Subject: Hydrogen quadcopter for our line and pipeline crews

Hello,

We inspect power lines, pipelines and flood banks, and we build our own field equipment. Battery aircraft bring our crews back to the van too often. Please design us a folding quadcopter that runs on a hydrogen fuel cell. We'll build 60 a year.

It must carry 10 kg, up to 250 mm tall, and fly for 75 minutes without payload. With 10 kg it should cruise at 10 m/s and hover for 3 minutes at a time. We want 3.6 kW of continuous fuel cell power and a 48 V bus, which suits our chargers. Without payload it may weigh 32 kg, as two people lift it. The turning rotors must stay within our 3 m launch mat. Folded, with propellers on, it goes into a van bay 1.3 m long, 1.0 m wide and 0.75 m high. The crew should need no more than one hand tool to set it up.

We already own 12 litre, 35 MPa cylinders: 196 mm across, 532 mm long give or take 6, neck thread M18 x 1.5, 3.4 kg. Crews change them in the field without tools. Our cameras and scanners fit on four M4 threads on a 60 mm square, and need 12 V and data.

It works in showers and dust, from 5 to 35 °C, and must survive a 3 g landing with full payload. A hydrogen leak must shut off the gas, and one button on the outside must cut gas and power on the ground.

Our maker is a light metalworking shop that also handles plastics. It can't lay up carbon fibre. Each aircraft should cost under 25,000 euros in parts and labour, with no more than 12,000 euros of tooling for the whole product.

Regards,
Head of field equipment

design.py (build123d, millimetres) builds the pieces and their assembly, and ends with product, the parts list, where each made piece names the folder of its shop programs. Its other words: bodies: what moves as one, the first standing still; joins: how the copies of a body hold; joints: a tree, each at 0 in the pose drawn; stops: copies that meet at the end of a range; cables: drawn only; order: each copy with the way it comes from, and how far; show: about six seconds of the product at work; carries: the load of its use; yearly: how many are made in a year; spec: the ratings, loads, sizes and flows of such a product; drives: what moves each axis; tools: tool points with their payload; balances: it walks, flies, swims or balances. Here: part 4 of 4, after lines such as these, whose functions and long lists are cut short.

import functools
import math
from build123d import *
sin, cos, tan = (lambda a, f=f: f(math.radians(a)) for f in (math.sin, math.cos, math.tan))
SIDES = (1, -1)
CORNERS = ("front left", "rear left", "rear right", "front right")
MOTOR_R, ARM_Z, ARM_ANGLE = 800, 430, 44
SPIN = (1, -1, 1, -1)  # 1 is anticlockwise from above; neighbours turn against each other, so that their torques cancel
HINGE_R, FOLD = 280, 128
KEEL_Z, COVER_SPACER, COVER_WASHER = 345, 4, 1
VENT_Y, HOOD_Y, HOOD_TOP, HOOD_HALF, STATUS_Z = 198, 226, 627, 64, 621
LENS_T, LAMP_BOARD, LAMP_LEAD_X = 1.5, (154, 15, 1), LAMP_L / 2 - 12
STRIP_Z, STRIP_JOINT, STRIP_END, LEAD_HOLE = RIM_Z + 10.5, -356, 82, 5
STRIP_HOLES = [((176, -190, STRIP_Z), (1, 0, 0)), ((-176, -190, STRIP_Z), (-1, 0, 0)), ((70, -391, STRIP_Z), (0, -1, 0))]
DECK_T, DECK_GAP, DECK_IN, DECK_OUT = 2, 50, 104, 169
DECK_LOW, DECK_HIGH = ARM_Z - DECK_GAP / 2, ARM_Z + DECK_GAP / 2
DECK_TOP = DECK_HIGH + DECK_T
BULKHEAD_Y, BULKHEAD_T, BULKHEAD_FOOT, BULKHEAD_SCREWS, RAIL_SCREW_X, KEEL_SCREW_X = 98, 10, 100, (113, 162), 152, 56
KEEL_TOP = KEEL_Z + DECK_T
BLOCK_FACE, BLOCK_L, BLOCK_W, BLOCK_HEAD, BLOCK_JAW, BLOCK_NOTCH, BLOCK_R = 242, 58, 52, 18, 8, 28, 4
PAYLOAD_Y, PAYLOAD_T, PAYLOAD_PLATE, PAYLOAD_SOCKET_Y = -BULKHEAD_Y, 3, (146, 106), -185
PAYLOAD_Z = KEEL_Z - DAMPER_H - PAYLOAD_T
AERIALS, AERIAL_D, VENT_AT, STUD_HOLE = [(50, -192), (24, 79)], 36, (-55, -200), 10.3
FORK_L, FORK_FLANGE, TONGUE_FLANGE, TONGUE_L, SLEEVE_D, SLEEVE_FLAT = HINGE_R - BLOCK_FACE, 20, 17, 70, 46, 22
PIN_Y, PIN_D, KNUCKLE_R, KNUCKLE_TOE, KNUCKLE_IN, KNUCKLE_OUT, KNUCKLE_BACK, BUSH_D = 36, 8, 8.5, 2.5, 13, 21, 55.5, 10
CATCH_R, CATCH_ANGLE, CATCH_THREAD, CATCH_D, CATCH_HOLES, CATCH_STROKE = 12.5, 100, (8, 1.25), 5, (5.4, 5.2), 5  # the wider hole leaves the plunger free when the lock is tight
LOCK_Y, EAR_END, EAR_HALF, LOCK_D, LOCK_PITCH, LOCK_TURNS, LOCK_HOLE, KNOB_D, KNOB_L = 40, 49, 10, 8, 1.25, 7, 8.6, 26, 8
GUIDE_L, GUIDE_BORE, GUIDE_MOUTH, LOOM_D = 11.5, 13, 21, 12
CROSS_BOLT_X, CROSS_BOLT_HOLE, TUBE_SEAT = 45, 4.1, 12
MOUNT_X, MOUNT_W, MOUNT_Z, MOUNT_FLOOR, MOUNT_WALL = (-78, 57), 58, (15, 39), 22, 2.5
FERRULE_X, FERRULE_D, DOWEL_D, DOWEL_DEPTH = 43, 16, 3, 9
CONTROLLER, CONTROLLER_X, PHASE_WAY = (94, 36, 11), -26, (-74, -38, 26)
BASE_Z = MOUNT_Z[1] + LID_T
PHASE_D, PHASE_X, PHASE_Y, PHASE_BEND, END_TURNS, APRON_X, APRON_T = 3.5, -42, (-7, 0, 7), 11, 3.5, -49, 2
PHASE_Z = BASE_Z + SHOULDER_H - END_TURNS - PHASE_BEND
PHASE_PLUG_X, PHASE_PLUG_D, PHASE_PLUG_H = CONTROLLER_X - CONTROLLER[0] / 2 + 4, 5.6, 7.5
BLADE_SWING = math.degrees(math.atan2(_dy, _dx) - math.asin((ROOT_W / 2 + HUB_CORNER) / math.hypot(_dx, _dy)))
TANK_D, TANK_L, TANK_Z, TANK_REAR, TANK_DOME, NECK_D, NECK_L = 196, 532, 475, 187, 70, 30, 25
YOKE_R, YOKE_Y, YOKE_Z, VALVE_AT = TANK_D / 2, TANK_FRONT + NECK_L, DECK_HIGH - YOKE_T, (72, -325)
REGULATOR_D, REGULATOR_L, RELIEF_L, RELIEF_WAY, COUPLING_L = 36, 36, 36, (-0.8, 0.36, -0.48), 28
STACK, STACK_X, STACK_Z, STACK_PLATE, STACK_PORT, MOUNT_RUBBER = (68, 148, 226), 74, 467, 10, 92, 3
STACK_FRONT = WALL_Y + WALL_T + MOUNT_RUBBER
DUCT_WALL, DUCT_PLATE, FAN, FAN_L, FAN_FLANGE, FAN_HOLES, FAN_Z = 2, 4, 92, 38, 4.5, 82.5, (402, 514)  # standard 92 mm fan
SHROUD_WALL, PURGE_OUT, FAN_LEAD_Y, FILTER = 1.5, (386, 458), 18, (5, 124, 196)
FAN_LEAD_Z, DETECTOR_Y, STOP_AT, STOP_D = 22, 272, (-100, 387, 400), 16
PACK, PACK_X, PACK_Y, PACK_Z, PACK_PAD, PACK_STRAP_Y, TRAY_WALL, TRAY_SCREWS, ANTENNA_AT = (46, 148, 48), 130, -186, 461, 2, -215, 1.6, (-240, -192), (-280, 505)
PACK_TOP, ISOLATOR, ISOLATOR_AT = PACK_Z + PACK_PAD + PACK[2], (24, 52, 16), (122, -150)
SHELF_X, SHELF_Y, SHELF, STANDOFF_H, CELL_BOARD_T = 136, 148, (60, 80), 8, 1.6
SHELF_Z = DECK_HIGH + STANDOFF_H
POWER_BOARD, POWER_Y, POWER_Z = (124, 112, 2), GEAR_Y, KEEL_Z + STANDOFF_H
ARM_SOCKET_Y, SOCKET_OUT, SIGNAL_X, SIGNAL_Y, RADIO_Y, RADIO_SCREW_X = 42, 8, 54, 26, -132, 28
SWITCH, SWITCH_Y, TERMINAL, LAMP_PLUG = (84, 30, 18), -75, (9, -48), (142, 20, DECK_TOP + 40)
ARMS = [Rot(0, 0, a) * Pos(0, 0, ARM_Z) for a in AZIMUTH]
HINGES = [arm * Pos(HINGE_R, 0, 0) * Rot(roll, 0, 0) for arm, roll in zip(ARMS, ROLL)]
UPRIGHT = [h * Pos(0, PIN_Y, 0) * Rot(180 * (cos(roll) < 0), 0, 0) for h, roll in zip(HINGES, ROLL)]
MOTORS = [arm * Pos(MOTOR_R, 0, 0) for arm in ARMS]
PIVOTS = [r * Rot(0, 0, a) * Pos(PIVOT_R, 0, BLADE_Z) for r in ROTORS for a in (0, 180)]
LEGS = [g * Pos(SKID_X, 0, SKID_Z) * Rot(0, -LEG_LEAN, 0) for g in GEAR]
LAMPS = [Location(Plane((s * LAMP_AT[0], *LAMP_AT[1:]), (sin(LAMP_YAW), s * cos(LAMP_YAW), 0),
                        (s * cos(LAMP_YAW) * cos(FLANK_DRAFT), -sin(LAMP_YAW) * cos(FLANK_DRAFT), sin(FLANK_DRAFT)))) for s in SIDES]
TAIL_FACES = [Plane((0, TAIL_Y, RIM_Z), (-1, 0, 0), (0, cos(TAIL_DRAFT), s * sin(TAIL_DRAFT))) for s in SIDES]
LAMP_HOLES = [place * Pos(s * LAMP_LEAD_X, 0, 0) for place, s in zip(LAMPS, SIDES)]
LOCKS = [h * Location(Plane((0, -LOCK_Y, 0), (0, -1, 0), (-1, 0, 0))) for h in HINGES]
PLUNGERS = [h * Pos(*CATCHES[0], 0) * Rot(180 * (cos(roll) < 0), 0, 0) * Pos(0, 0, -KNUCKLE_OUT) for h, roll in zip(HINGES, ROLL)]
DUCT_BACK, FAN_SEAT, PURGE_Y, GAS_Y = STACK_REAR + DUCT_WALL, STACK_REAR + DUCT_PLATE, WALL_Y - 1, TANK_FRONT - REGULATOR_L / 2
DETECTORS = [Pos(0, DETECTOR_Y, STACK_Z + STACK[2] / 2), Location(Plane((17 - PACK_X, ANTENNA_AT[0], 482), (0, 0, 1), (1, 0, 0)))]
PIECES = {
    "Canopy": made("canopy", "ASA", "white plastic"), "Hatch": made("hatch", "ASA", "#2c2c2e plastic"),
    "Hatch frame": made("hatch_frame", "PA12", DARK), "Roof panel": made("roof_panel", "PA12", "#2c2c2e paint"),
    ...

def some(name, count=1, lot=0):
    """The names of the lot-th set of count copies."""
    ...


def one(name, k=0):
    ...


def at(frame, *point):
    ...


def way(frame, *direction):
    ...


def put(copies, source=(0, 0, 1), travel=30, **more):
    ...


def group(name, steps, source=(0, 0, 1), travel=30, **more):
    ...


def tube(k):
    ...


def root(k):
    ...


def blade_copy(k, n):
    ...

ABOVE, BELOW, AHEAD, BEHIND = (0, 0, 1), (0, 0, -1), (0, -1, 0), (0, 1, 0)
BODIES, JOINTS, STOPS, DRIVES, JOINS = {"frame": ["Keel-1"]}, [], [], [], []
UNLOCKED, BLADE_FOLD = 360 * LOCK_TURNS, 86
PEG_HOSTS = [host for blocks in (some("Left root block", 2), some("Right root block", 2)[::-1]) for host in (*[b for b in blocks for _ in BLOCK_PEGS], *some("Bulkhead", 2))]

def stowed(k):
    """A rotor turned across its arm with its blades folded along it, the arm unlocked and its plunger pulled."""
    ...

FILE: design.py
for k, corner in enumerate(CORNERS):
    arm, rotor, lock, catch = (f"{corner} {name}" for name in ("arm", "rotor", "lock", "catch"))
    BODIES[arm] = [tube(k), one("Lead guide", 2 * k + 1), *[c for name, count in (
        ("Tongue", 1), ("Hinge bush", 2), ("Disc spring", 1), ("Cross bolt", 1), ("Cross nut", 1), ("Motor mount", 1), ("Mount clamp", 1), ("Clamp screw", 4), ("Motor dowel", 2), ("Ferrule", 1),
        ("Speed controller", 1), ("Motor plate", 1), ("Plate screw", 2), ("Plug hood", 1), ("Hood screw", 2), ("End cap", 1), ("Motor base", 1), ("Bearing outer ring", 2),
        ("Outer spacer", 1), ("Stator", 1), ("Stator screw", 4)) for c in some(name, count, k)]]
    BODIES[lock], BODIES[catch] = [one("Lock screw", k), one("Lock clip", k)], [one("Plunger pin", k)]
    BODIES[rotor] = [c for name, count in (
        ("Bell", 1), ("Magnet ring", 1), ("Shaft", 1), ("Shaft nut", 1), ("Bearing inner ring", 2), ("Inner spacer", 1), ("Bell spacer", 1), ("Hub", 1), ("Hub plate", 1),
        ("Hub screw", 4), ("Pivot sleeve", 2), ("Blade shim", 4), ("Blade bolt", 2), ("Blade nut", 2)) for c in some(name, count, k)]
    ahead = (None, 0, 3, None)[k]  # a rear arm folds under the front one, which folds first
    first = {} if ahead is None else {**stowed(ahead), f"{CORNERS[ahead]} fold": FOLD}
    JOINTS += [
        {"name": f"{corner} fold", "type": "hinge", "on": "frame", "moves": arm, "at": at(HINGES[k], 0, PIN_Y, 0), "axis": way(HINGES[k], 0, 0, 1), "range": [0, FOLD],
         "after": {**first, **stowed(k)}, "holds_by": [one("Plunger pin", k), one("Tongue", k)]},
        {"name": lock, "type": "screw", "on": arm, "moves": lock, "at": at(LOCKS[k], 0, 0, 0), "axis": way(LOCKS[k], 0, 0, -1), "pitch": LOCK_PITCH, "range": [0, UNLOCKED],
         "holds_by": [one("Disc spring", k), one("Lock screw", k)]},
        {"name": catch, "type": "slide", "on": "frame", "moves": catch, "at": at(PLUNGERS[k], 0, 0, 0), "axis": way(PLUNGERS[k], 0, 0, -1), "range": [0, CATCH_STROKE],
         "holds_by": [one("Fold plunger", k), one("Plunger pin", k)]},
        {"name": rotor, "type": "hinge", "on": arm, "moves": rotor, "at": at(MOTORS[k], 0, 0, BASE_Z), "axis": [0, 0, 1]}]
    STOPS += [{"joint": f"{corner} fold", "at": end, "between": [one("Tongue", k), one("Fork", k)]} for end in (0, FOLD)]
    STOPS.append({"joint": lock, "at": UNLOCKED, "between": [one("Lock clip", k), one("Tongue", k)]})
    DRIVES.append({"joint": rotor, "by": [one("Stator", k), one("Magnet ring", k)], "rated": 4.5, "peak": 10, "speed": 3800 * 6})
    for n in (0, 1):
        name = f"{corner} blade {n + 1}"
        BODIES[name] = [blade_copy(k, n)]
        JOINTS.append({"name": name, "type": "hinge", "on": rotor, "moves": name, "at": at(PIVOTS[2 * k + n], 0, 0, 0), "axis": [0, 0, 1], "range": [-BLADE_SWING, BLADE_SWING],
                       "holds_by": [one("Blade shim", 4 * k + 2 * n + 1), blade_copy(k, n)]})
        STOPS += [{"joint": name, "at": s * BLADE_SWING, "between": [blade_copy(k, n), one("Hub", k)]} for s in SIDES]
    JOINS += [[tube(k), one("Tongue", k), "glue"], [one("End cap", k), tube(k), "glue"], [one("Magnet ring", k), one("Bell", k), "glue"], [one("Shaft", k), one("Bell", k), "press"],
              [one("Lock nut", k), one("Fork", k), "press"], [one("Lead guide", 2 * k), one("Fork", k), "glue"], [one("Lead guide", 2 * k + 1), one("Tongue", k), "glue"],
              *[[c, root(k), "press"] for c in some("Fork dowel", 2, k)],
              *[[c, one(host, k), "glue"] for name, count, host in (("Shaft nut", 1, "Shaft"), ("Hub screw", 4, "Bell"), ("Clamp screw", 4, "Motor base"), ("Stator screw", 4, "Motor base"))
                for c in some(name, count, k)],  # removable thread locker, as on every other screw that runs in metal
              [one("Speed controller", k), one("Motor mount", k), "glue"], [one("Ferrule", k), one("Motor mount", k), "press"], [one("Ferrule", k), tube(k), "press"],
              *[[c, one("Tongue", k), "press"] for c in some("Hinge bush", 2, k)], *[[c, one("Motor base", k), "press"] for c in some("Motor dowel", 2, k)]]
for k, side in enumerate(("Left", "Right")):
    JOINS += [[f"{side} rail-1", "Canopy-1", "glue"], [f"{side} bezel-1", "Canopy-1", "glue"], [f"{side} light strip-1", "Canopy-1", "glue"], [one("Nose pane", k), "Canopy-1", "glue"],
              [one("Lens", k), f"{side} bezel-1", "glue"], [one("Lamp board", k), f"{side} bezel-1", "glue"], [one("Skid tee", k), one("Leg", k), "glue"],
              [one("Satellite antenna", k), one("Pack tray", k), "glue"], [one("Pack pad", k), one("Pack tray", k), "glue"],
              [one("Pack strap", k), one("Upper deck", k), "tie"],  # closed by hook and loop
              [one("Nut plate", k), one("Skid tee", k), "glue"], [one("Skid core", k), one("Skid", k), "glue"], *[[c, one("Leg", k), "glue"] for c in some("Leg spacer", 2, k)],
              *[[c, one("Upper deck", k), "glue"] for c in some("Upper edge guard", 2, k)], *[[one(f"{end} edge guard", k), one("Lower deck", k), "glue"] for end in ("Front", "Rear")],
              [one("Saddle liner", k), one("Bulkhead", k), "glue"], [one("Lamp plug", k), one("Converter", k), "glue"],
              *[[c, one(f"{level} deck", k), "glue"] for c in some("Side web", 2, k) for level in ("Lower", "Upper")],
              *[[c, one("Skid", k), "press"] for c in some("Skid sleeve", 2, k) + some("Skid plug", 2, k)],
              *[[c, f"{side} rail-1", "press"] for c in some("Rail insert", 2, k)],  # set with heat
              *[[c, one("Upper deck", k), "press"] for c in some("Deck nut", 6, k) + some("Deck standoff", 4, k)]]
JOINS += [["Nose light strip-1", "Canopy-1", "glue"], ["Nose ledge-1", "Canopy-1", "glue"], ["Hatch frame-1", "Hatch-1", "glue"], ["Roof panel-1", "Hatch-1", "glue"],
          ["Tail ledge-1", "Tail cover-1", "glue"], ["Chin rim-1", "Chin-1", "glue"], *[[c, "Stack wall-1", "glue"] for c in some("Cylinder pad", 2)], ["Yoke guard-1", "Cylinder yoke-1", "glue"],
          *[[one(f"{level} deck dowel", n), host, "press"] for level in ("Lower", "Upper") for n, host in enumerate(PEG_HOSTS)], ["Hydrogen detector-2", "Pack tray-2", "glue"],
          *[[c, cover, "glue"] for k, cover in enumerate(("Chin-1", "Front belly-1", "Rear belly-1")) for c in some("Cover spacer", 4, k)],
          ["Status light-1", "Roof panel-1", "glue"], ["Hydrogen detector-1", "Duct-1", "glue"], ["Damping pad-1", "Avionics shelf-1", "glue"], ["Flight controller-1", "Damping pad-1", "glue"],
          *[[one("Hatch magnet", k), ("Hatch frame-1", "Roof panel-1")[k // 2], "glue"] for k in range(4)],
          *[[one("Shell magnet", k), ("Nose ledge-1", "Tail ledge-1")[k // 2], "glue"] for k in range(4)],
          *[[one("Hatch magnet", k), one("Shell magnet", k), "magnet"] for k in range(4)],
          *[[c, "Keel-1", "press"] for c in some("Cover nut", 12) + some("Damper nut", 4) + some("Keel standoff", 4)],
          *[[c, "Stack wall-1", "press"] for c in some("Wall nut", 2)], *[[c, "Payload plate-1", "press"] for c in some("Payload nut", 4)],
          ["Isolator-1", "Buffer pack-1", "glue"],  # a hook-and-loop pad
          *[[c, "Duct-1", "press"] for c in some("Fan insert", 8) + some("Tail insert", 8)]]  # set with heat


def peg_steps(host):
    return [put([one(f"{level} deck dowel", n) for n, h in enumerate(PEG_HOSTS) if h == host], side, 10) for level, side in (("Lower", BELOW), ("Upper", ABOVE))]


def leg_steps(k):
    fore, aft, rise, screws = way(LEGS[k], 0, -1, 0), way(LEGS[k], 0, 1, 0), way(LEGS[k], 0, 0, 1), some("Leg screw", 4, k)
    return group(f"leg {k + 1}", [put(one("Leg", k)), *[put(c, rise, 65) for c in some("Leg spacer", 2, k)[::-1]], put(one("Leg cheek", 2 * k), aft), put(one("Leg cheek", 2 * k + 1), fore),
                                  put(screws[::2], aft), put(screws[1::2], fore)], rise, 500)


def skid_steps(k):
    rise, drop = way(LEGS[k], 0, 0, 1), way(LEGS[k], 0, 0, -1)
    ends = [put(one(name, 2 * k + n), way(LEGS[k], 0, s, 0), travel) for name, travel in (("Skid sleeve", 200), ("Skid plug", 20)) for n, s in enumerate(SIDES)]
    return group(f"skid {k + 1}", [put(one("Skid", k)), put(one("Skid core", k), BEHIND, 450), put(one("Skid tee", k), rise), put(one("Nut plate", k), rise, 45),
                                   put(some("Skid bolt", 2, k), drop, 60), *ends], drop, 60)


def arm_steps(k):
    out, back = way(HINGES[k], 1, 0, 0), way(HINGES[k], -1, 0, 0)
    top, bottom = way(UPRIGHT[k], 0, 0, 1), way(UPRIGHT[k], 0, 0, -1)
    bearing = lambda n: put([one("Bearing outer ring", 2 * k + n), one("Bearing inner ring", 2 * k + n)], BELOW, 40)
    rotor = group(f"bell {k + 1}", [put(one("Bell", k)), put(one("Magnet ring", k), BELOW, 40), put(one("Shaft", k), ABOVE, 60), put(one("Bell spacer", k), BELOW, 50)], ABOVE, 50)
    motor = group(f"motor {k + 1}", [put(one("Motor base", k)), put(some("Motor dowel", 2, k), BELOW), bearing(1), put(one("Outer spacer", k), BELOW), put(one("Inner spacer", k), BELOW),
                                     bearing(0), put(one("Stator", k)), put(some("Stator screw", 4, k), ABOVE, 40), *rotor, put(one("Shaft nut", k), BELOW)])
    arm = group(f"arm {k + 1}", [
        put(one("Tongue", k)), put(one("Hinge bush", 2 * k), top), put(one("Hinge bush", 2 * k + 1), bottom), put(one("Lead guide", 2 * k + 1), back),
        put(one("Disc spring", k), out), put(one("Lock screw", k), out, 40), put(one("Lock clip", k), way(LOCKS[k], 1, 0, 0), 14), put(tube(k), out, 70),
        put(one("Cross bolt", k), top, 60), put(one("Cross nut", k), bottom), put(one("End cap", k), out), put(one("Motor mount", k)), put(one("Ferrule", k)), put(one("Speed controller", k)),
        put(one("Motor plate", k)), put(some("Plate screw", 2, k)), *motor, put(one("Mount clamp", k), BELOW), put(some("Clamp screw", 4, k), BELOW, 80),
        put(one("Plug hood", k), back, 35), put(some("Hood screw", 2, k))], out, 40)
    fork = group(f"fork {k + 1}", [put(one("Fork", k)), put(one("Lock nut", k), back, FORK_FLANGE), put(one("Lead guide", 2 * k), out)], out)
    return [*fork, put(some("Fork screw", 4, k), out, 60), *arm, put(one("Hinge pin", k), top, 55), put(one("Pin clip", k), way(UPRIGHT[k], 1, 0, 0), 14),
            put([one("Fold plunger", k), one("Plunger pin", k)], bottom, 20)]


def propeller_steps(k):
    shims = some("Blade shim", 4, k)
    return [*group(f"propeller {k + 1}", [put(one("Hub", k)), put(some("Pivot sleeve", 2, k)), put(shims[::2]), put([blade_copy(k, n) for n in (0, 1)]), put(shims[1::2]),
                                          put(one("Hub plate", k)), put(some("Blade bolt", 2, k)), put(some("Blade nut", 2, k), BELOW)]), put(some("Hub screw", 4, k))]


def lamp_steps(k):
    side, out = ("Left", "Right")[k], way(LAMPS[k], 0, 0, 1)
    return [put(f"{side} bezel-1", out), put(one("Lamp board", k), out), put(one("Lens", k), out), put(f"{side} light strip-1", (SIDES[k], 0, 0)), put(one("Nose pane", k), AHEAD),
            *group(f"{side} rail", [put(f"{side} rail-1"), put(some("Rail insert", 2, k))], (-SIDES[k], 0, 0), 20)]


ORDER = [
    put("Keel-1"), put(some("Cover nut", 12) + some("Damper nut", 4)), put(some("Keel standoff", 4), BELOW),
    put(["Payload socket-1", "Relief vent-1", *some("Radio antenna", 2)], BELOW), put(["Socket nut-1", *some("Keel nut", 3)]),
    *[step for k, c in enumerate(some("Bulkhead", 2)) for step in group(f"bulkhead {k + 1}", [put(c), *peg_steps(c), put(one("Saddle liner", k), ABOVE, 90)])],
    put(some("Keel screw", 4), BELOW), put(some("Lower deck", 2), BELOW, 70), put(some("Front edge guard", 2) + some("Rear edge guard", 2), ABOVE, 10),
    *[step for k in range(4) for step in group(f"root {k + 1}", [put(root(k)), *peg_steps(root(k)), put(some("Fork dowel", 2, k), way(ARMS[k], 1, 0, 0), 15)], ABOVE, 60)],
    put(some("Post", 2), ABOVE, 60), *leg_steps(0), *leg_steps(1), put(some("Lower deck screw", 34), BELOW), put(some("Side web", 4), ABOVE, 60),
    *[step for k in (0, 1) for step in group(f"upper deck {k + 1}", [put(one("Upper deck", k)), put(some("Deck nut", 6, k) + some("Deck standoff", 4, k), BELOW),
                                                                    put(some("Upper edge guard", 2, k), ABOVE, 10)])],
    put(some("Upper deck screw", 30)),
    *group("yoke", [put("Cylinder yoke-1"), put("Yoke guard-1", BEHIND, 10), put("Supply valve-1"), put("Valve nut-1", BELOW)], AHEAD), put(some("Yoke screw", 4)), put(some("Yoke nut", 4), BELOW),
    *group("wall", [put("Stack wall-1"), put(some("Wall nut", 2)), put(some("Stack mount", 8), BEHIND), put(some("Cylinder pad", 2), AHEAD), put(some("Fuel cell stack", 2), BEHIND),
                    put(some("Stack washer", 8), AHEAD, 10), put(some("Stack screw", 8) + some("Purge valve", 2), AHEAD, 20)], BEHIND, 60),
    put(some("Wall screw", 4), BEHIND), put(some("Wall foot screw", 2), BELOW),
    *skid_steps(0), *skid_steps(1), *[step for k in range(4) for step in arm_steps(k)],
    put(["Power board-1", "Radio-1", "Battery manager-1"]), put(some("Board screw", 4)), put(some("Radio screw", 2) + some("Manager screw", 2), BELOW),
    put(some("Converter", 2) + some("Pack tray", 2) + ["Avionics shelf-1", "Fuel cell board-1"]), put(some("Converter screw", 8) + some("Tray screw", 4) + some("Shelf screw", 8), ABOVE, 50),
    put(["Damping pad-1", *some("Pack pad", 2)]), put("Flight controller-1"), put(some("Buffer pack", 2) + some("Satellite antenna", 2) + some("Lamp plug", 2)), put("Isolator-1"),
    {"put": some("Pack strap", 2), "in_place": "tied"},
    *group("duct", [put("Duct-1"), put(some("Fan insert", 8), BEHIND), *[put(some("Tail insert", 4, k), TAIL_FACES[k].z_dir) for k in (0, 1)],
                    put(some("Fan", 2), BEHIND, 50), put(some("Fan screw", 8), BEHIND, 55), put("Button nut-1", (-1, 0, 0)), put("Stop button-1", BEHIND, 35)], BEHIND, 160),
    put(some("Duct screw", 4), BEHIND, 60), put("Hydrogen detector-1"), put("Hydrogen detector-2", (1, 0, 0)), *[put(one("Air filter", k), (s, 0, 0), 10) for k, s in enumerate(SIDES)],
    *group("cylinder", [put("Hydrogen cylinder-1"), put("Regulator-1", AHEAD), put("Gas coupling-1", (1, 0, 0))], ABOVE, 230),
    put(some("Cylinder strap", 2), ABOVE, 130), put(some("Strap pad", 4)), put(some("Strap screw", 4)),
    *group("tail", [put("Tail cover-1"), put("Tail ledge-1", BELOW), put(some("Shell magnet", 2, 1))], BEHIND, 230), put("Tail pan-1", BEHIND, 170),
    *[put(some(name, 4, k), TAIL_FACES[k].z_dir) for k in (0, 1) for name in ("Tail washer", "Tail screw")],
    *group("canopy", [put("Canopy-1"), put("Nose light strip-1", AHEAD), put("Nose ledge-1", BEHIND), put(some("Shell magnet", 2), ABOVE, 10), *lamp_steps(0), *lamp_steps(1)], ABOVE, 170),
    put(some("Canopy screw", 4), BELOW, 80),
    *group("chin", [put("Chin-1"), put("Chin rim-1"), put(some("Cover spacer", 4))], path=[[0, 0, -3], [0, -25, 0], [0, 0, -122]]),
    *group("front belly", [put("Front belly-1"), put(some("Cover spacer", 4, 1))], BELOW, 70),
    *group("rear belly", [put("Rear belly-1"), put(some("Cover spacer", 4, 2))], BELOW, 70), put(some("Cover washer", 12), BELOW), put(some("Cover screw", 12), BELOW),
    *[put(copies, (s, 0, 0), 15) for k, s in enumerate(SIDES) for copies in (one("Side panel", k), some("Panel screw", 2, k))],
    *group("payload plate", [put("Payload plate-1"), put(some("Payload nut", 4)), put(some("Payload damper", 4), BELOW), put(some("Damper cap", 4)), put(some("Damper sleeve", 4), BELOW)], BELOW),
    put(some("Damper washer", 4), BELOW), put(some("Payload screw", 4), BELOW, 40),
    *group("hatch", [put("Hatch-1"), put("Hatch frame-1", BELOW), put("Roof panel-1", BELOW), put(some("Hatch magnet", 4), BELOW), put("Status light-1", BEHIND)], ABOVE, 40),
    *[step for k in range(4) for step in propeller_steps(k)]]
for step in ORDER:
    if "path" in step:
        del step["from"], step["travel"]

# Supply rails, and what hangs on them
#   Stacks: 2 x 39-60 V, 45 A, by 10 AWG pairs into the two converters. After converters, fans and avionics they leave the rotors 3.3 kW.
#   Main bus: 48 V, 72 A from the converters (10 AWG pairs). The two packs in series add up to 120 A for seconds (8 AWG), through the battery manager to two bolted terminals.
#     The plus lead runs through the fuse and the isolating plug; the link between the packs is unbroken. The converters charge the packs in place, and the manager balances them.
#     The manager reports the packs' current, charge and temperature by CAN; the flight controller holds the drives to 190 A in all (thrust 1.6 times the weight), and lands at 30% charge.
#     With leads and hoses it weighs 27.7 kg. Cruise at 12 m/s takes 2.9 kW with 7 kg, which charges the packs, and 3.3 with 10 kg.
#     Hover takes 3.0 kW empty. It takes 4.1 with 7 kg and 4.6 with 10 kg, which the packs bear for 9 and 5 minutes.
#   Stop button, in the tail: one contact opens the manager's main switch, the other takes the 12 V from the supply valve and from both converters' enable inputs. The bus is then dead.
#   Rotors: each stator takes three phase leads from the speed controller in its mount; that takes a 10 AWG pair and a throttle and CAN lead from the power board, through fork and tube.
#     The rated 4.5 N m takes 52 A in the phases and the peak 115 A. The controllers are sensorless and brake electrically: there are no encoders or brakes.
#   Power board, supply A: 12 V 0.7 A for the radio, and 5 V for the flight controller, which feeds the two satellite antennas.
#     Supply B: 12 V 2.2 A for lights and payload, each behind a fuse, and a second 5 V for the flight controller.
#   Payload socket: 12 V and CAN from the power board, Ethernet to the radio. The radio's two antennas hang under the keel.
#   Fuel cell board, 48 V 2.7 A from the power board: each fan at 48 V with its own fuse, PWM and tacho, the supply and purge valves at 12 V, and at 5 V the pressure sensor, both stacks' thermistors
#     and voltage taps, two leak detectors and the status light. By CAN it reads each converter's current and turns it down when its stack is hot or weak. It shuts the supply valve on a leak.
#   Gas: regulator, quick coupling, supply valve, a 6 mm hose to each stack, purge valves, 4 mm hoses into the fans' exhaust. The thermal relief is piped out under the keel.
#     The regulator's outlet relief valve opens into the same pipe at 120 kPa, and guards hoses and stacks if the regulator creeps or fails open.
#     No lead or hose lies over the cylinder: with straps and couplings undone it is tilted tail up and lifted out through the hatch.
#   Air: in through the rear belly and round the arm roots, through filters and stacks into the duct, and out through both fans and the tail's slots.
#     3.2 kW of heat at a rise of 25 K takes 0.117 m3/s; slots, filters and cells then take about 400 Pa.
RED, BLUE, GREY, PLAIN = "red rubber", "blue rubber", "grey rubber", "black rubber"
PLUS_MINUS = ((1, RED), (-1, PLAIN))
SOCKET_X, SOCKET_Z, PLUG_Z, XT90 = POWER_BOARD[0] / 2 + SOCKET_OUT, POWER_Z + 7.5, POWER_Z + 8, 5.45
CELL_PLUGS = {"supply": (-19, -25), **{name: (-19, 8 * n - 16) for n, name in enumerate(("supply valve", "left purge", "right purge", "upper fan", "lower fan"))},
              **{name: (21, 6.5 * n - 27.5) for n, name in enumerate(("link", "pressure", "nose leak", "left stack", "right stack", "leak", "status", "stop"))}}
POWER_PLUGS = {"flight": (12, 48), "flight spare": (32, 38), "link": (-12, 48), "cell": (-32, 38), "manager": (33, -37), "radio": (33, -28), "payload": (-33, -37),
               **{f"{side} {name}": (s * SIGNAL_X, y) for s, side in zip(SIDES, ("left", "right")) for name, y in (("lights", 16), ("converter", -16))}}

# The fold draws 80 mm of the arm's leads. They cross it in a stiff, slippery sleeve, which is fast in the fork and pushes them back into the tube, where they lie coiled with 110 mm to spare
SLEEVE_ENDS, LOOM_ASIDE, COIL_START, COIL_R, COIL_PITCH, COIL_TURNS = (-GUIDE_L, 110), 9.5, 150, 12.5, 80, 3.5


def lead(d, finish, *points):
    """A cable through points (place, direction, body); a missing direction follows the neighbours, a missing body is the frame."""
    points = [p if isinstance(p[0], (list, tuple)) else (p,) for p in points]
    spots = [Vector(p[0]) for p in points]
    through = []
    for n, p in enumerate(points):
        heading = Vector(p[1]) if len(p) > 1 and p[1] else (spots[n + 1] - spots[n]).normalized() + (spots[n] - spots[n - 1]).normalized()
        through.append([p[2] if len(p) > 2 else "frame", list(p[0]), [round(v, 4) for v in heading.normalized()]])
    return {"d": d, "finish": finish, "through": through}


def pair(*points, d=1.2):
    """A red and a black core, side by side."""
    path = lead(d, RED, *points)["through"]
    return [{"d": d, "finish": finish, "through": [[body, [x + s * d / 2 * abs(heading[2]), y, z + s * d / 2 * (1 - abs(heading[2]))], heading] for body, (x, y, z), heading in path]}
            for s, finish in PLUS_MINUS]


def into_cell_board(name):
    x, y = CELL_PLUGS[name]
    return (x - SHELF_X, SHELF_Y + y, SHELF_Z + 8), BELOW


def from_power_board(name):
    x, y = POWER_PLUGS[name]
    return (x, POWER_Y + y, PLUG_Z), ABOVE


def arm_leads(k):
    arm, hinge, motor, body = ARMS[k], HINGES[k], MOTORS[k], f"{CORNERS[k]} arm"
    out = way(arm, 1, 0, 0)
    s, e, flank = (math.copysign(1, v) for v in (out[0], out[1], way(arm, 0, 1, 0)[0]))
    sleeve = [(at(hinge, SLEEVE_ENDS[0], 0, 0), out, "frame"), *[(at(hinge, x, y, 0), out, body) for x, y in ((GUIDE_L, 0), (CROSS_BOLT_X + 8, LOOM_ASIDE), (SLEEVE_ENDS[1], COIL_R))]]
    coil = [(at(hinge, COIL_START + COIL_PITCH * a / 360, COIL_R * cos(a), COIL_R * sin(a)), way(hinge, COIL_PITCH / math.tau, -COIL_R * sin(a), COIL_R * cos(a)), body)
            for a in range(90, round(360 * COIL_TURNS) + 1, 90)]
    loom = [(at(arm, BLOCK_FACE - BLOCK_HEAD, 0, 0), out, "frame"), *sleeve, *coil, (at(motor, FERRULE_X - 70, 0, 0), out, body), (at(motor, FERRULE_X - 16, 0, 0), out, body)]
    window, leads = (-52, 68)[e > 0], [lead(LOOM_D, PLAIN, *sleeve)]
    for d, finish, y, z in ((4.5, RED, 2.3, 0), (4.5, PLAIN, -2.3, 0), (2.5, GREY, 0, -3)):
        x = s * 122 + flank * y
        if z:
            start = [((s * SIGNAL_X, POWER_Y + e * SIGNAL_Y, PLUG_Z), ABOVE), (s * 66, POWER_Y + e * 30, 376), (s * 104, (-36, 54)[e > 0], 386)]
        else:
            start = [((s * SOCKET_X, POWER_Y + e * ARM_SOCKET_Y + s * math.copysign(XT90, y), SOCKET_Z), (s, 0, 0))]
        leads.append(lead(d, finish, *start, ((x, window - e * z, DECK_LOW - 2), (0, e * 0.45, 1)), ((x, e * BULKHEAD_Y, ARM_Z + z), (s * 0.1, e, 0)),
                          *[([round(a + b, 3) for a, b in zip(place, way(arm, 0, y, z))], heading, on) for place, heading, on in loom],
                          (at(motor, FERRULE_X - z, y, 16), ABOVE, body), (at(motor, CONTROLLER_X + CONTROLLER[0] / 2, 3 * y, MOUNT_FLOOR + 9), way(arm, -1, 0, -0.1), body)))
    phase = [(PHASE_PLUG_X + PHASE_PLUG_D / 2, PHASE_Z, 0), *[(PHASE_X - PHASE_BEND * (1 - sin(a)), PHASE_Z + PHASE_BEND * (1 - cos(a)), a) for a in range(0, 91, 15)]]
    return leads + [lead(PHASE_D, finish, *[(at(motor, x, y, z), way(arm, cos(a), 0, sin(a)), body) for x, z, a in phase]) for y, finish in zip(PHASE_Y, (RED, "yellow rubber", BLUE))]


def through_decks(x, y, heading):
    """Straight through the windows of both decks."""
    return [((x, y, z), heading) for z in (DECK_LOW - DECK_T, DECK_TOP)[::heading[2]]]


def side_leads(k):
    s, side, stack_y, pack_end = SIDES[k], ("left", "right")[k], STACK_FRONT - 4, PACK_Y + PACK[1] / 2
    lamp, inward, outward = at(LAMP_HOLES[k], 0, 0, -LENS_T - 2 - LAMP_BOARD[2]), way(LAMPS[k], 0, 0, -1), way(LAMPS[k], 0, 0, 1)
    plug_x, plug_y, plug_z = s * LAMP_PLUG[0], LAMP_PLUG[1], LAMP_PLUG[2] + 3.5
    pole = ([((127, ISOLATOR_AT[1] + ISOLATOR[1] / 2, 520), BEHIND), (141, -88, 496)], [((s * 145, pack_end, 492), BEHIND)])[k]  # plus from the isolator, minus from the right pack
    return [
        *[lead(4.5, finish, ((s * STACK_X, stack_y, STACK_Z + 52 + 6 * n), AHEAD), (s * 98, 152, 522 + 6 * n), (s * (122 + 3 * n), 100, 506 + 5 * n), ((s * (122 + 5 * n), 52, 482), AHEAD))
          for n, finish in PLUS_MINUS],
        *[lead(4.5, finish, ((s * (144 + 3 * n), -52, 478), AHEAD), *through_decks(s * (144 + 3 * n), -70, BELOW),
               ((s * (132 + 3 * n), -36, 380 - 3 * n), BEHIND), ((s * SOCKET_X, POWER_Y + s * n * XT90, SOCKET_Z), (-s, 0, 0))) for n, finish in PLUS_MINUS],
        lead(2.5, GREY, ((s * 135, -52, 478), AHEAD), *through_decks(s * 135, -70, BELOW), ((s * 118, -40, 389), BEHIND), (s * 72, -12, 378), (from_power_board(f"{side} converter")[0], BELOW)),
        lead(5.5, PLUS_MINUS[k][1], *pole, *through_decks(s * 145, -81, BELOW), (s * 112, -81, 366), ((s * SWITCH[0] / 2, SWITCH_Y - 6, KEEL_TOP + 9), (-s, 0, 0))),
        lead(3.5, "white rubber", ((s * 138, pack_end, 492), BEHIND), *through_decks(s * 138, -77, BELOW), (s * 108, -73, 368), ((s * SWITCH[0] / 2, SWITCH_Y + 4, KEEL_TOP + 9), (-s, 0, 0))),
        lead(5.5, PLUS_MINUS[k][1], ((s * TERMINAL[0], SWITCH_Y + SWITCH[1] / 2, PLUG_Z), BEHIND), ((s * TERMINAL[0], POWER_Y + TERMINAL[1], PLUG_Z), BEHIND)),
        lead(6, BLUE, *SUPPLY_HOSES[k], ((s * HOSE_X, -220, 540), BEHIND), ((s * HOSE_X, 125, 556), BEHIND), ((s * STACK_X, PURGE_Y, STACK_Z + STACK_PORT), BEHIND)),
        lead(4, "clear", ((s * (STACK_X + 9), PURGE_Y - 7, STACK_Z - STACK_PORT), (s, 0, 0)), ((s * 100, 181, 374), (s, 0, 0)), ((s * 120, 202, 374), BEHIND), (s * 120, 290, 400),
             (s * 118, 345, 440), (s * 96, 378, 455), ((s * 66, *PURGE_OUT), (-s, 0, 0)), ((s * (FAN / 2 + 1), *PURGE_OUT), (-s, 0, 0))),
        *pair(from_power_board(f"{side} lights"), (s * 66, 32, 376), (s * 118, 58, 386), *through_decks(s * 147, 72, ABOVE), (s * 145, 62, 494), ((plug_x, plug_y + 13, plug_z), AHEAD)),
        *pair(((plug_x, plug_y - 13, plug_z), AHEAD), (s * 150, -95, 520), ((s * 153, -195, 522), AHEAD), ((s * 164, -200, 512), BEHIND),  # the loop lets the canopy be lifted and unplugged
              ((s * 163, lamp[1] - 12, lamp[2]), BEHIND), ((lamp[0], lamp[1] + 0.7, lamp[2]), outward)),
        *pair(((lamp[0], lamp[1] - 0.7, lamp[2]), inward), ((s * 171, lamp[1], lamp[2] - 1), inward), ((s * 162, -150, 485), AHEAD),
              ((s * 170, STRIP_HOLES[k][0][1], STRIP_Z), (s, 0, 0)), (STRIP_HOLES[k][0], (s, 0, 0)))]


FLIGHT_Z, FLIGHT_FRONT, FLIGHT_REAR, HOSE_X, RADIO_Z = SHELF_Z + 16, SHELF_Y - 31, SHELF_Y + 23, 103, KEEL_TOP + 10
VALVE_X, VALVE_Y, VALVE_Z = *VALVE_AT, DECK_HIGH + 7
SUPPLY_HOSES = ([((VALVE_X + 12, VALVE_Y, VALVE_Z), (1, 0, 0)), (HOSE_X + 3, -318, 484), (HOSE_X + 1, -280, 526)],
                [((*VALVE_AT, DECK_HIGH - 8), BELOW), (54, -334, 427), (14, -356, 444), (-56, -361, 450), (-92, -346, 474), (-HOSE_X, -300, 516)])
CABLES = [
    *[c for k in range(4) for c in arm_leads(k)], *side_leads(0), *side_leads(1),
    # from the left pack's plus to the isolator, and the link between the packs
    lead(5.5, RED, ((116, PACK_Y + PACK[1] / 2, 484), BEHIND), ((116, -92, 502), ABOVE), ((116, ISOLATOR_AT[1] + ISOLATOR[1] / 2, 520), AHEAD)),
    lead(5.5, PLAIN, ((124, PACK_Y + PACK[1] / 2, 492), BEHIND), *through_decks(131, -82, BELOW), (100, -82, 378), ((0, -82, 370.5), (-1, 0, 0)), (-100, -82, 378),
         *through_decks(-131, -82, ABOVE), ((-124, PACK_Y + PACK[1] / 2, 492), AHEAD)),
    # gas from the regulator, and from its relief
    lead(6, BLUE, ((20 + COUPLING_L, GAS_Y, TANK_Z), (1, 0, 0)), ((VALVE_X, VALVE_Y - 12, VALVE_Z), BEHIND)),
    lead(6, "stainless steel", ([RELIEF_L * v + o for v, o in zip(RELIEF_WAY, (0, GAS_Y, TANK_Z))], RELIEF_WAY), (-56, -336, 438), (-76, -285, 404), (-70, -222, 391), ((*VENT_AT, KEEL_Z + 20), BELOW)),
    # to the fuel cell board
    lead(2.5, GREY, ((VALVE_X, VALVE_Y - 2.5, DECK_HIGH + 42), AHEAD), (80, -350, 492), (78, -366, 460), ((40, -369, 451), (-1, 0, 0)), ((-56, -369, 452), (-1, 0, 0)), (-100, -350, 474), (-112, -305, 520),
         ((-116, -220, 534), BEHIND), ((-140, 70, 534), BEHIND), into_cell_board("supply valve")),
    lead(2.5, GREY, ((-46, GAS_Y, TANK_Z), (-1, 0, 0)), (-82, -350, 494), (-104, -305, 530), ((-110, -220, 536), BEHIND), ((-110, 80, 536), BEHIND), into_cell_board("pressure")),
    lead(2.5, GREY, (at(DETECTORS[1], 17, 0, 7), ABOVE), ((-108, -250, 522), BEHIND), ((-107, 90, 530), BEHIND), into_cell_board("nose leak")),
    lead(2.5, GREY, ((STACK_X, PURGE_Y - 34, STACK_Z - STACK_PORT), AHEAD), (50, 136, 366), (-50, 132, 366), (-92, 132, 398), (-97, 160, 440), (-98, 172, 486), (-132, 148, 506), into_cell_board("left purge")),
    lead(2.5, GREY, ((-STACK_X, PURGE_Y - 34, STACK_Z - STACK_PORT), AHEAD), (-90, 142, 394), (-96, 166, 436), (-98, 177, 482), (-132, 156, 502), into_cell_board("right purge")),
    lead(2, GREY, ((STACK_X, STACK_FRONT - 4, STACK_Z + 34), AHEAD), (74, 178, 480), (62, 180, 430), ((0, 182, 412), (-1, 0, 0)), (-68, 178, 430), (-92, 160, 486), into_cell_board("left stack")),
    lead(2, GREY, ((-STACK_X, STACK_FRONT - 4, STACK_Z + 34), AHEAD), (-100, 164, 500), into_cell_board("right stack")),
    lead(2.5, GREY, (at(DETECTORS[0], -17, 0, 7), (-1, 0, 0)), (-72, 240, 588), (-104, 190, 593), (-113, 158, 540), into_cell_board("leak")),
    *pair(((0, HOOD_Y + 6, STATUS_Z), BEHIND), ((0, HOOD_Y + 11, STATUS_Z - 6), BELOW), ((0, HOOD_Y + 11, 603), BELOW), (22, 232, 590), (48, 284, 585), (0, 312, 584), (-50, 280, 590), (-56, 214, 594),
          (-74, 184, 593), (-110, 166, 540), into_cell_board("status")),  # the loop lets the hatch be lifted and laid on the tail
    *[lead(3, PLAIN, ((-FAN / 2, DUCT_BACK + FAN_LEAD_Y, z + FAN_LEAD_Z), (-1, 0, 0)), (-102, 360, z + FAN_LEAD_Z), (-128, 332, (z + STACK_Z) / 2 + 10), ((-135, 206, 488 + 6 * n), AHEAD),
           (-150, 180, 496 + 4 * n), into_cell_board(name)) for n, (z, name) in enumerate(zip(FAN_Z, ("lower fan", "upper fan")))],
    lead(2.5, GREY, ((STOP_AT[0], STOP_AT[1] - 30, STOP_AT[2]), AHEAD), ((-110, 348.5, STOP_AT[2]), (-1, 0, 0)), (-130, 326, 412), ((-135, 206, 480), AHEAD), (-124, 178, 488), into_cell_board("stop")),
    lead(3.5, PLAIN, from_power_board("cell"), (-48, 62, 377), (-110, 76, 386), *through_decks(-145, 82, ABOVE), (-150, 102, 496), into_cell_board("supply")),
    lead(3, GREY, from_power_board("link"), (-26, 68, 374), (-104, 80, 384), *through_decks(-134, 82, ABOVE), (-124, 102, 490), into_cell_board("link")),
    # to the flight controller
    lead(3, PLAIN, from_power_board("flight"), (26, 68, 374), (104, 80, 384), *through_decks(134, 82, ABOVE), ((130, FLIGHT_FRONT, FLIGHT_Z), BEHIND)),
    lead(3, PLAIN, from_power_board("flight spare"), (48, 62, 377), (110, 76, 386), *through_decks(141, 82, ABOVE), ((140, FLIGHT_FRONT, FLIGHT_Z), BEHIND)),
    lead(2, PLAIN, ((PACK_X + 8, ANTENNA_AT[0] + 13, ANTENNA_AT[1] + 7), (0, 1, 0.3)), ((140, -230, 517), BEHIND), ((150, 70, 514), BEHIND), ((150, FLIGHT_FRONT, FLIGHT_Z + 4), BEHIND)),
    lead(2, PLAIN, ((-PACK_X - 8, ANTENNA_AT[0] + 13, ANTENNA_AT[1] + 7), (0, 1, 0.3)), ((-140, -230, 517), BEHIND), ((-138, 110, 522), BEHIND), (-106, 180, 506), (-88, 186, 442), ((0, 187, 420), (1, 0, 0)),
         (88, 186, 442), (104, 185, 480), ((126, FLIGHT_REAR, FLIGHT_Z + 4), AHEAD)),
    # on the keel
    lead(2.5, GREY, ((24, SWITCH_Y + SWITCH[1] / 2, RADIO_Z + 3), BEHIND), (30, -38, 371), (from_power_board("manager")[0], BELOW)),
    lead(3, PLAIN, ((36, RADIO_Y, RADIO_Z), (1, 0, 0)), ((77, -BULKHEAD_Y, 374), BEHIND), (68, -60, 384), (42, -24, 377), (from_power_board("radio")[0], BELOW)),
    lead(3, PLAIN, from_power_board("payload"), (-44, -36, 377), (-68, -62, 384), ((-77, -BULKHEAD_Y, 374), AHEAD), (-60, -160, 372), (-16, -184, 369), ((-2, PAYLOAD_SOCKET_Y, KEEL_Z + 10), BELOW)),
    lead(2.5, BLUE, ((2, PAYLOAD_SOCKET_Y, KEEL_Z + 10), ABOVE), (4, -174, 365), ((6, RADIO_Y - 25, RADIO_Z + 3), BEHIND)),
    lead(2, PLAIN, ((24, RADIO_Y - 25, RADIO_Z + 3), AHEAD), (40, -184, 365), ((*AERIALS[0], KEEL_Z + 8), BELOW)),
    lead(2, PLAIN, ((36, RADIO_Y + 12, RADIO_Z), (1, 0, 0)), ((79, -BULKHEAD_Y, 364), BEHIND), ((78, -50, 351), BEHIND), ((78, 62, 351), BEHIND), (56, 82, 360), (33, 80, 364), ((*AERIALS[1], KEEL_Z + 8), BELOW)),
    *pair(((176, STRIP_HOLES[0][0][1] - 1.3, STRIP_Z), (-1, 0, 0)), ((169, STRIP_HOLES[0][0][1] - 1.3, STRIP_Z), (-1, 0, 0)), ((161, -212, 470), AHEAD), (156, -280, 470), (128, -350, 470),
          ((70, -382, STRIP_Z), AHEAD), STRIP_HOLES[2])]


def spun(turns):
    return {f"{corner} rotor": stowed(k)[f"{corner} rotor"] + SPIN[k] * 360 * turns for k, corner in enumerate(CORNERS)}


STOWED = {name: value for k in range(4) for name, value in stowed(k).items() if "rotor" not in name}
FRONT, REAR = ([f"{corner} fold" for corner in CORNERS if end in corner] for end in ("front", "rear"))
CAUGHT, FREED = ({f"{corner} catch": stroke for corner in CORNERS} for stroke in (0, CATCH_STROKE))
product = {
    "name": "Phoenix hydrogen quadcopter", "yearly": 60, "balances": True,
    "pieces": PIECES, "bodies": BODIES, "joins": JOINS, "joints": JOINTS, "stops": STOPS, "drives": DRIVES, "cables": CABLES, "order": ORDER,
    "tools": [{"on": "Payload plate-1", "at": [0, PAYLOAD_Y, PAYLOAD_Z], "payload_kg": 10}],
    "carries": [{"on": ["Payload plate-1"], "newtons": 98}],
    "show": [{"light": True, "seconds": 0.3}, {"move": spun(5), "seconds": 2, "steady": True}, {"move": STOWED, "seconds": 0.6},
             {"move": dict.fromkeys(FRONT, FOLD), "seconds": 0.7}, {"move": dict.fromkeys(REAR, FOLD), "seconds": 0.7}, {"move": CAUGHT, "seconds": 0.2}, {"move": FREED, "seconds": 0.2},
             {"move": dict.fromkeys(REAR, 0), "seconds": 0.5}, {"move": dict.fromkeys(FRONT, 0), "seconds": 0.5},
             {"move": dict.fromkeys(STOWED, 0), "seconds": 0.5}, {"move": spun(8), "seconds": 1.2, "steady": True}],
    "spec": {"grams": 26000, "volts": 48, "watts": 3600, "mates": [["Payload plate-1", "holes 60"]],
             "loads": [{"on": one("Hub", k), "newtons": 220, "way": [0, 0, 1]} for k in range(4)]}}  # one rotor's peak thrust; hover with 10 kg takes 92 N a rotor
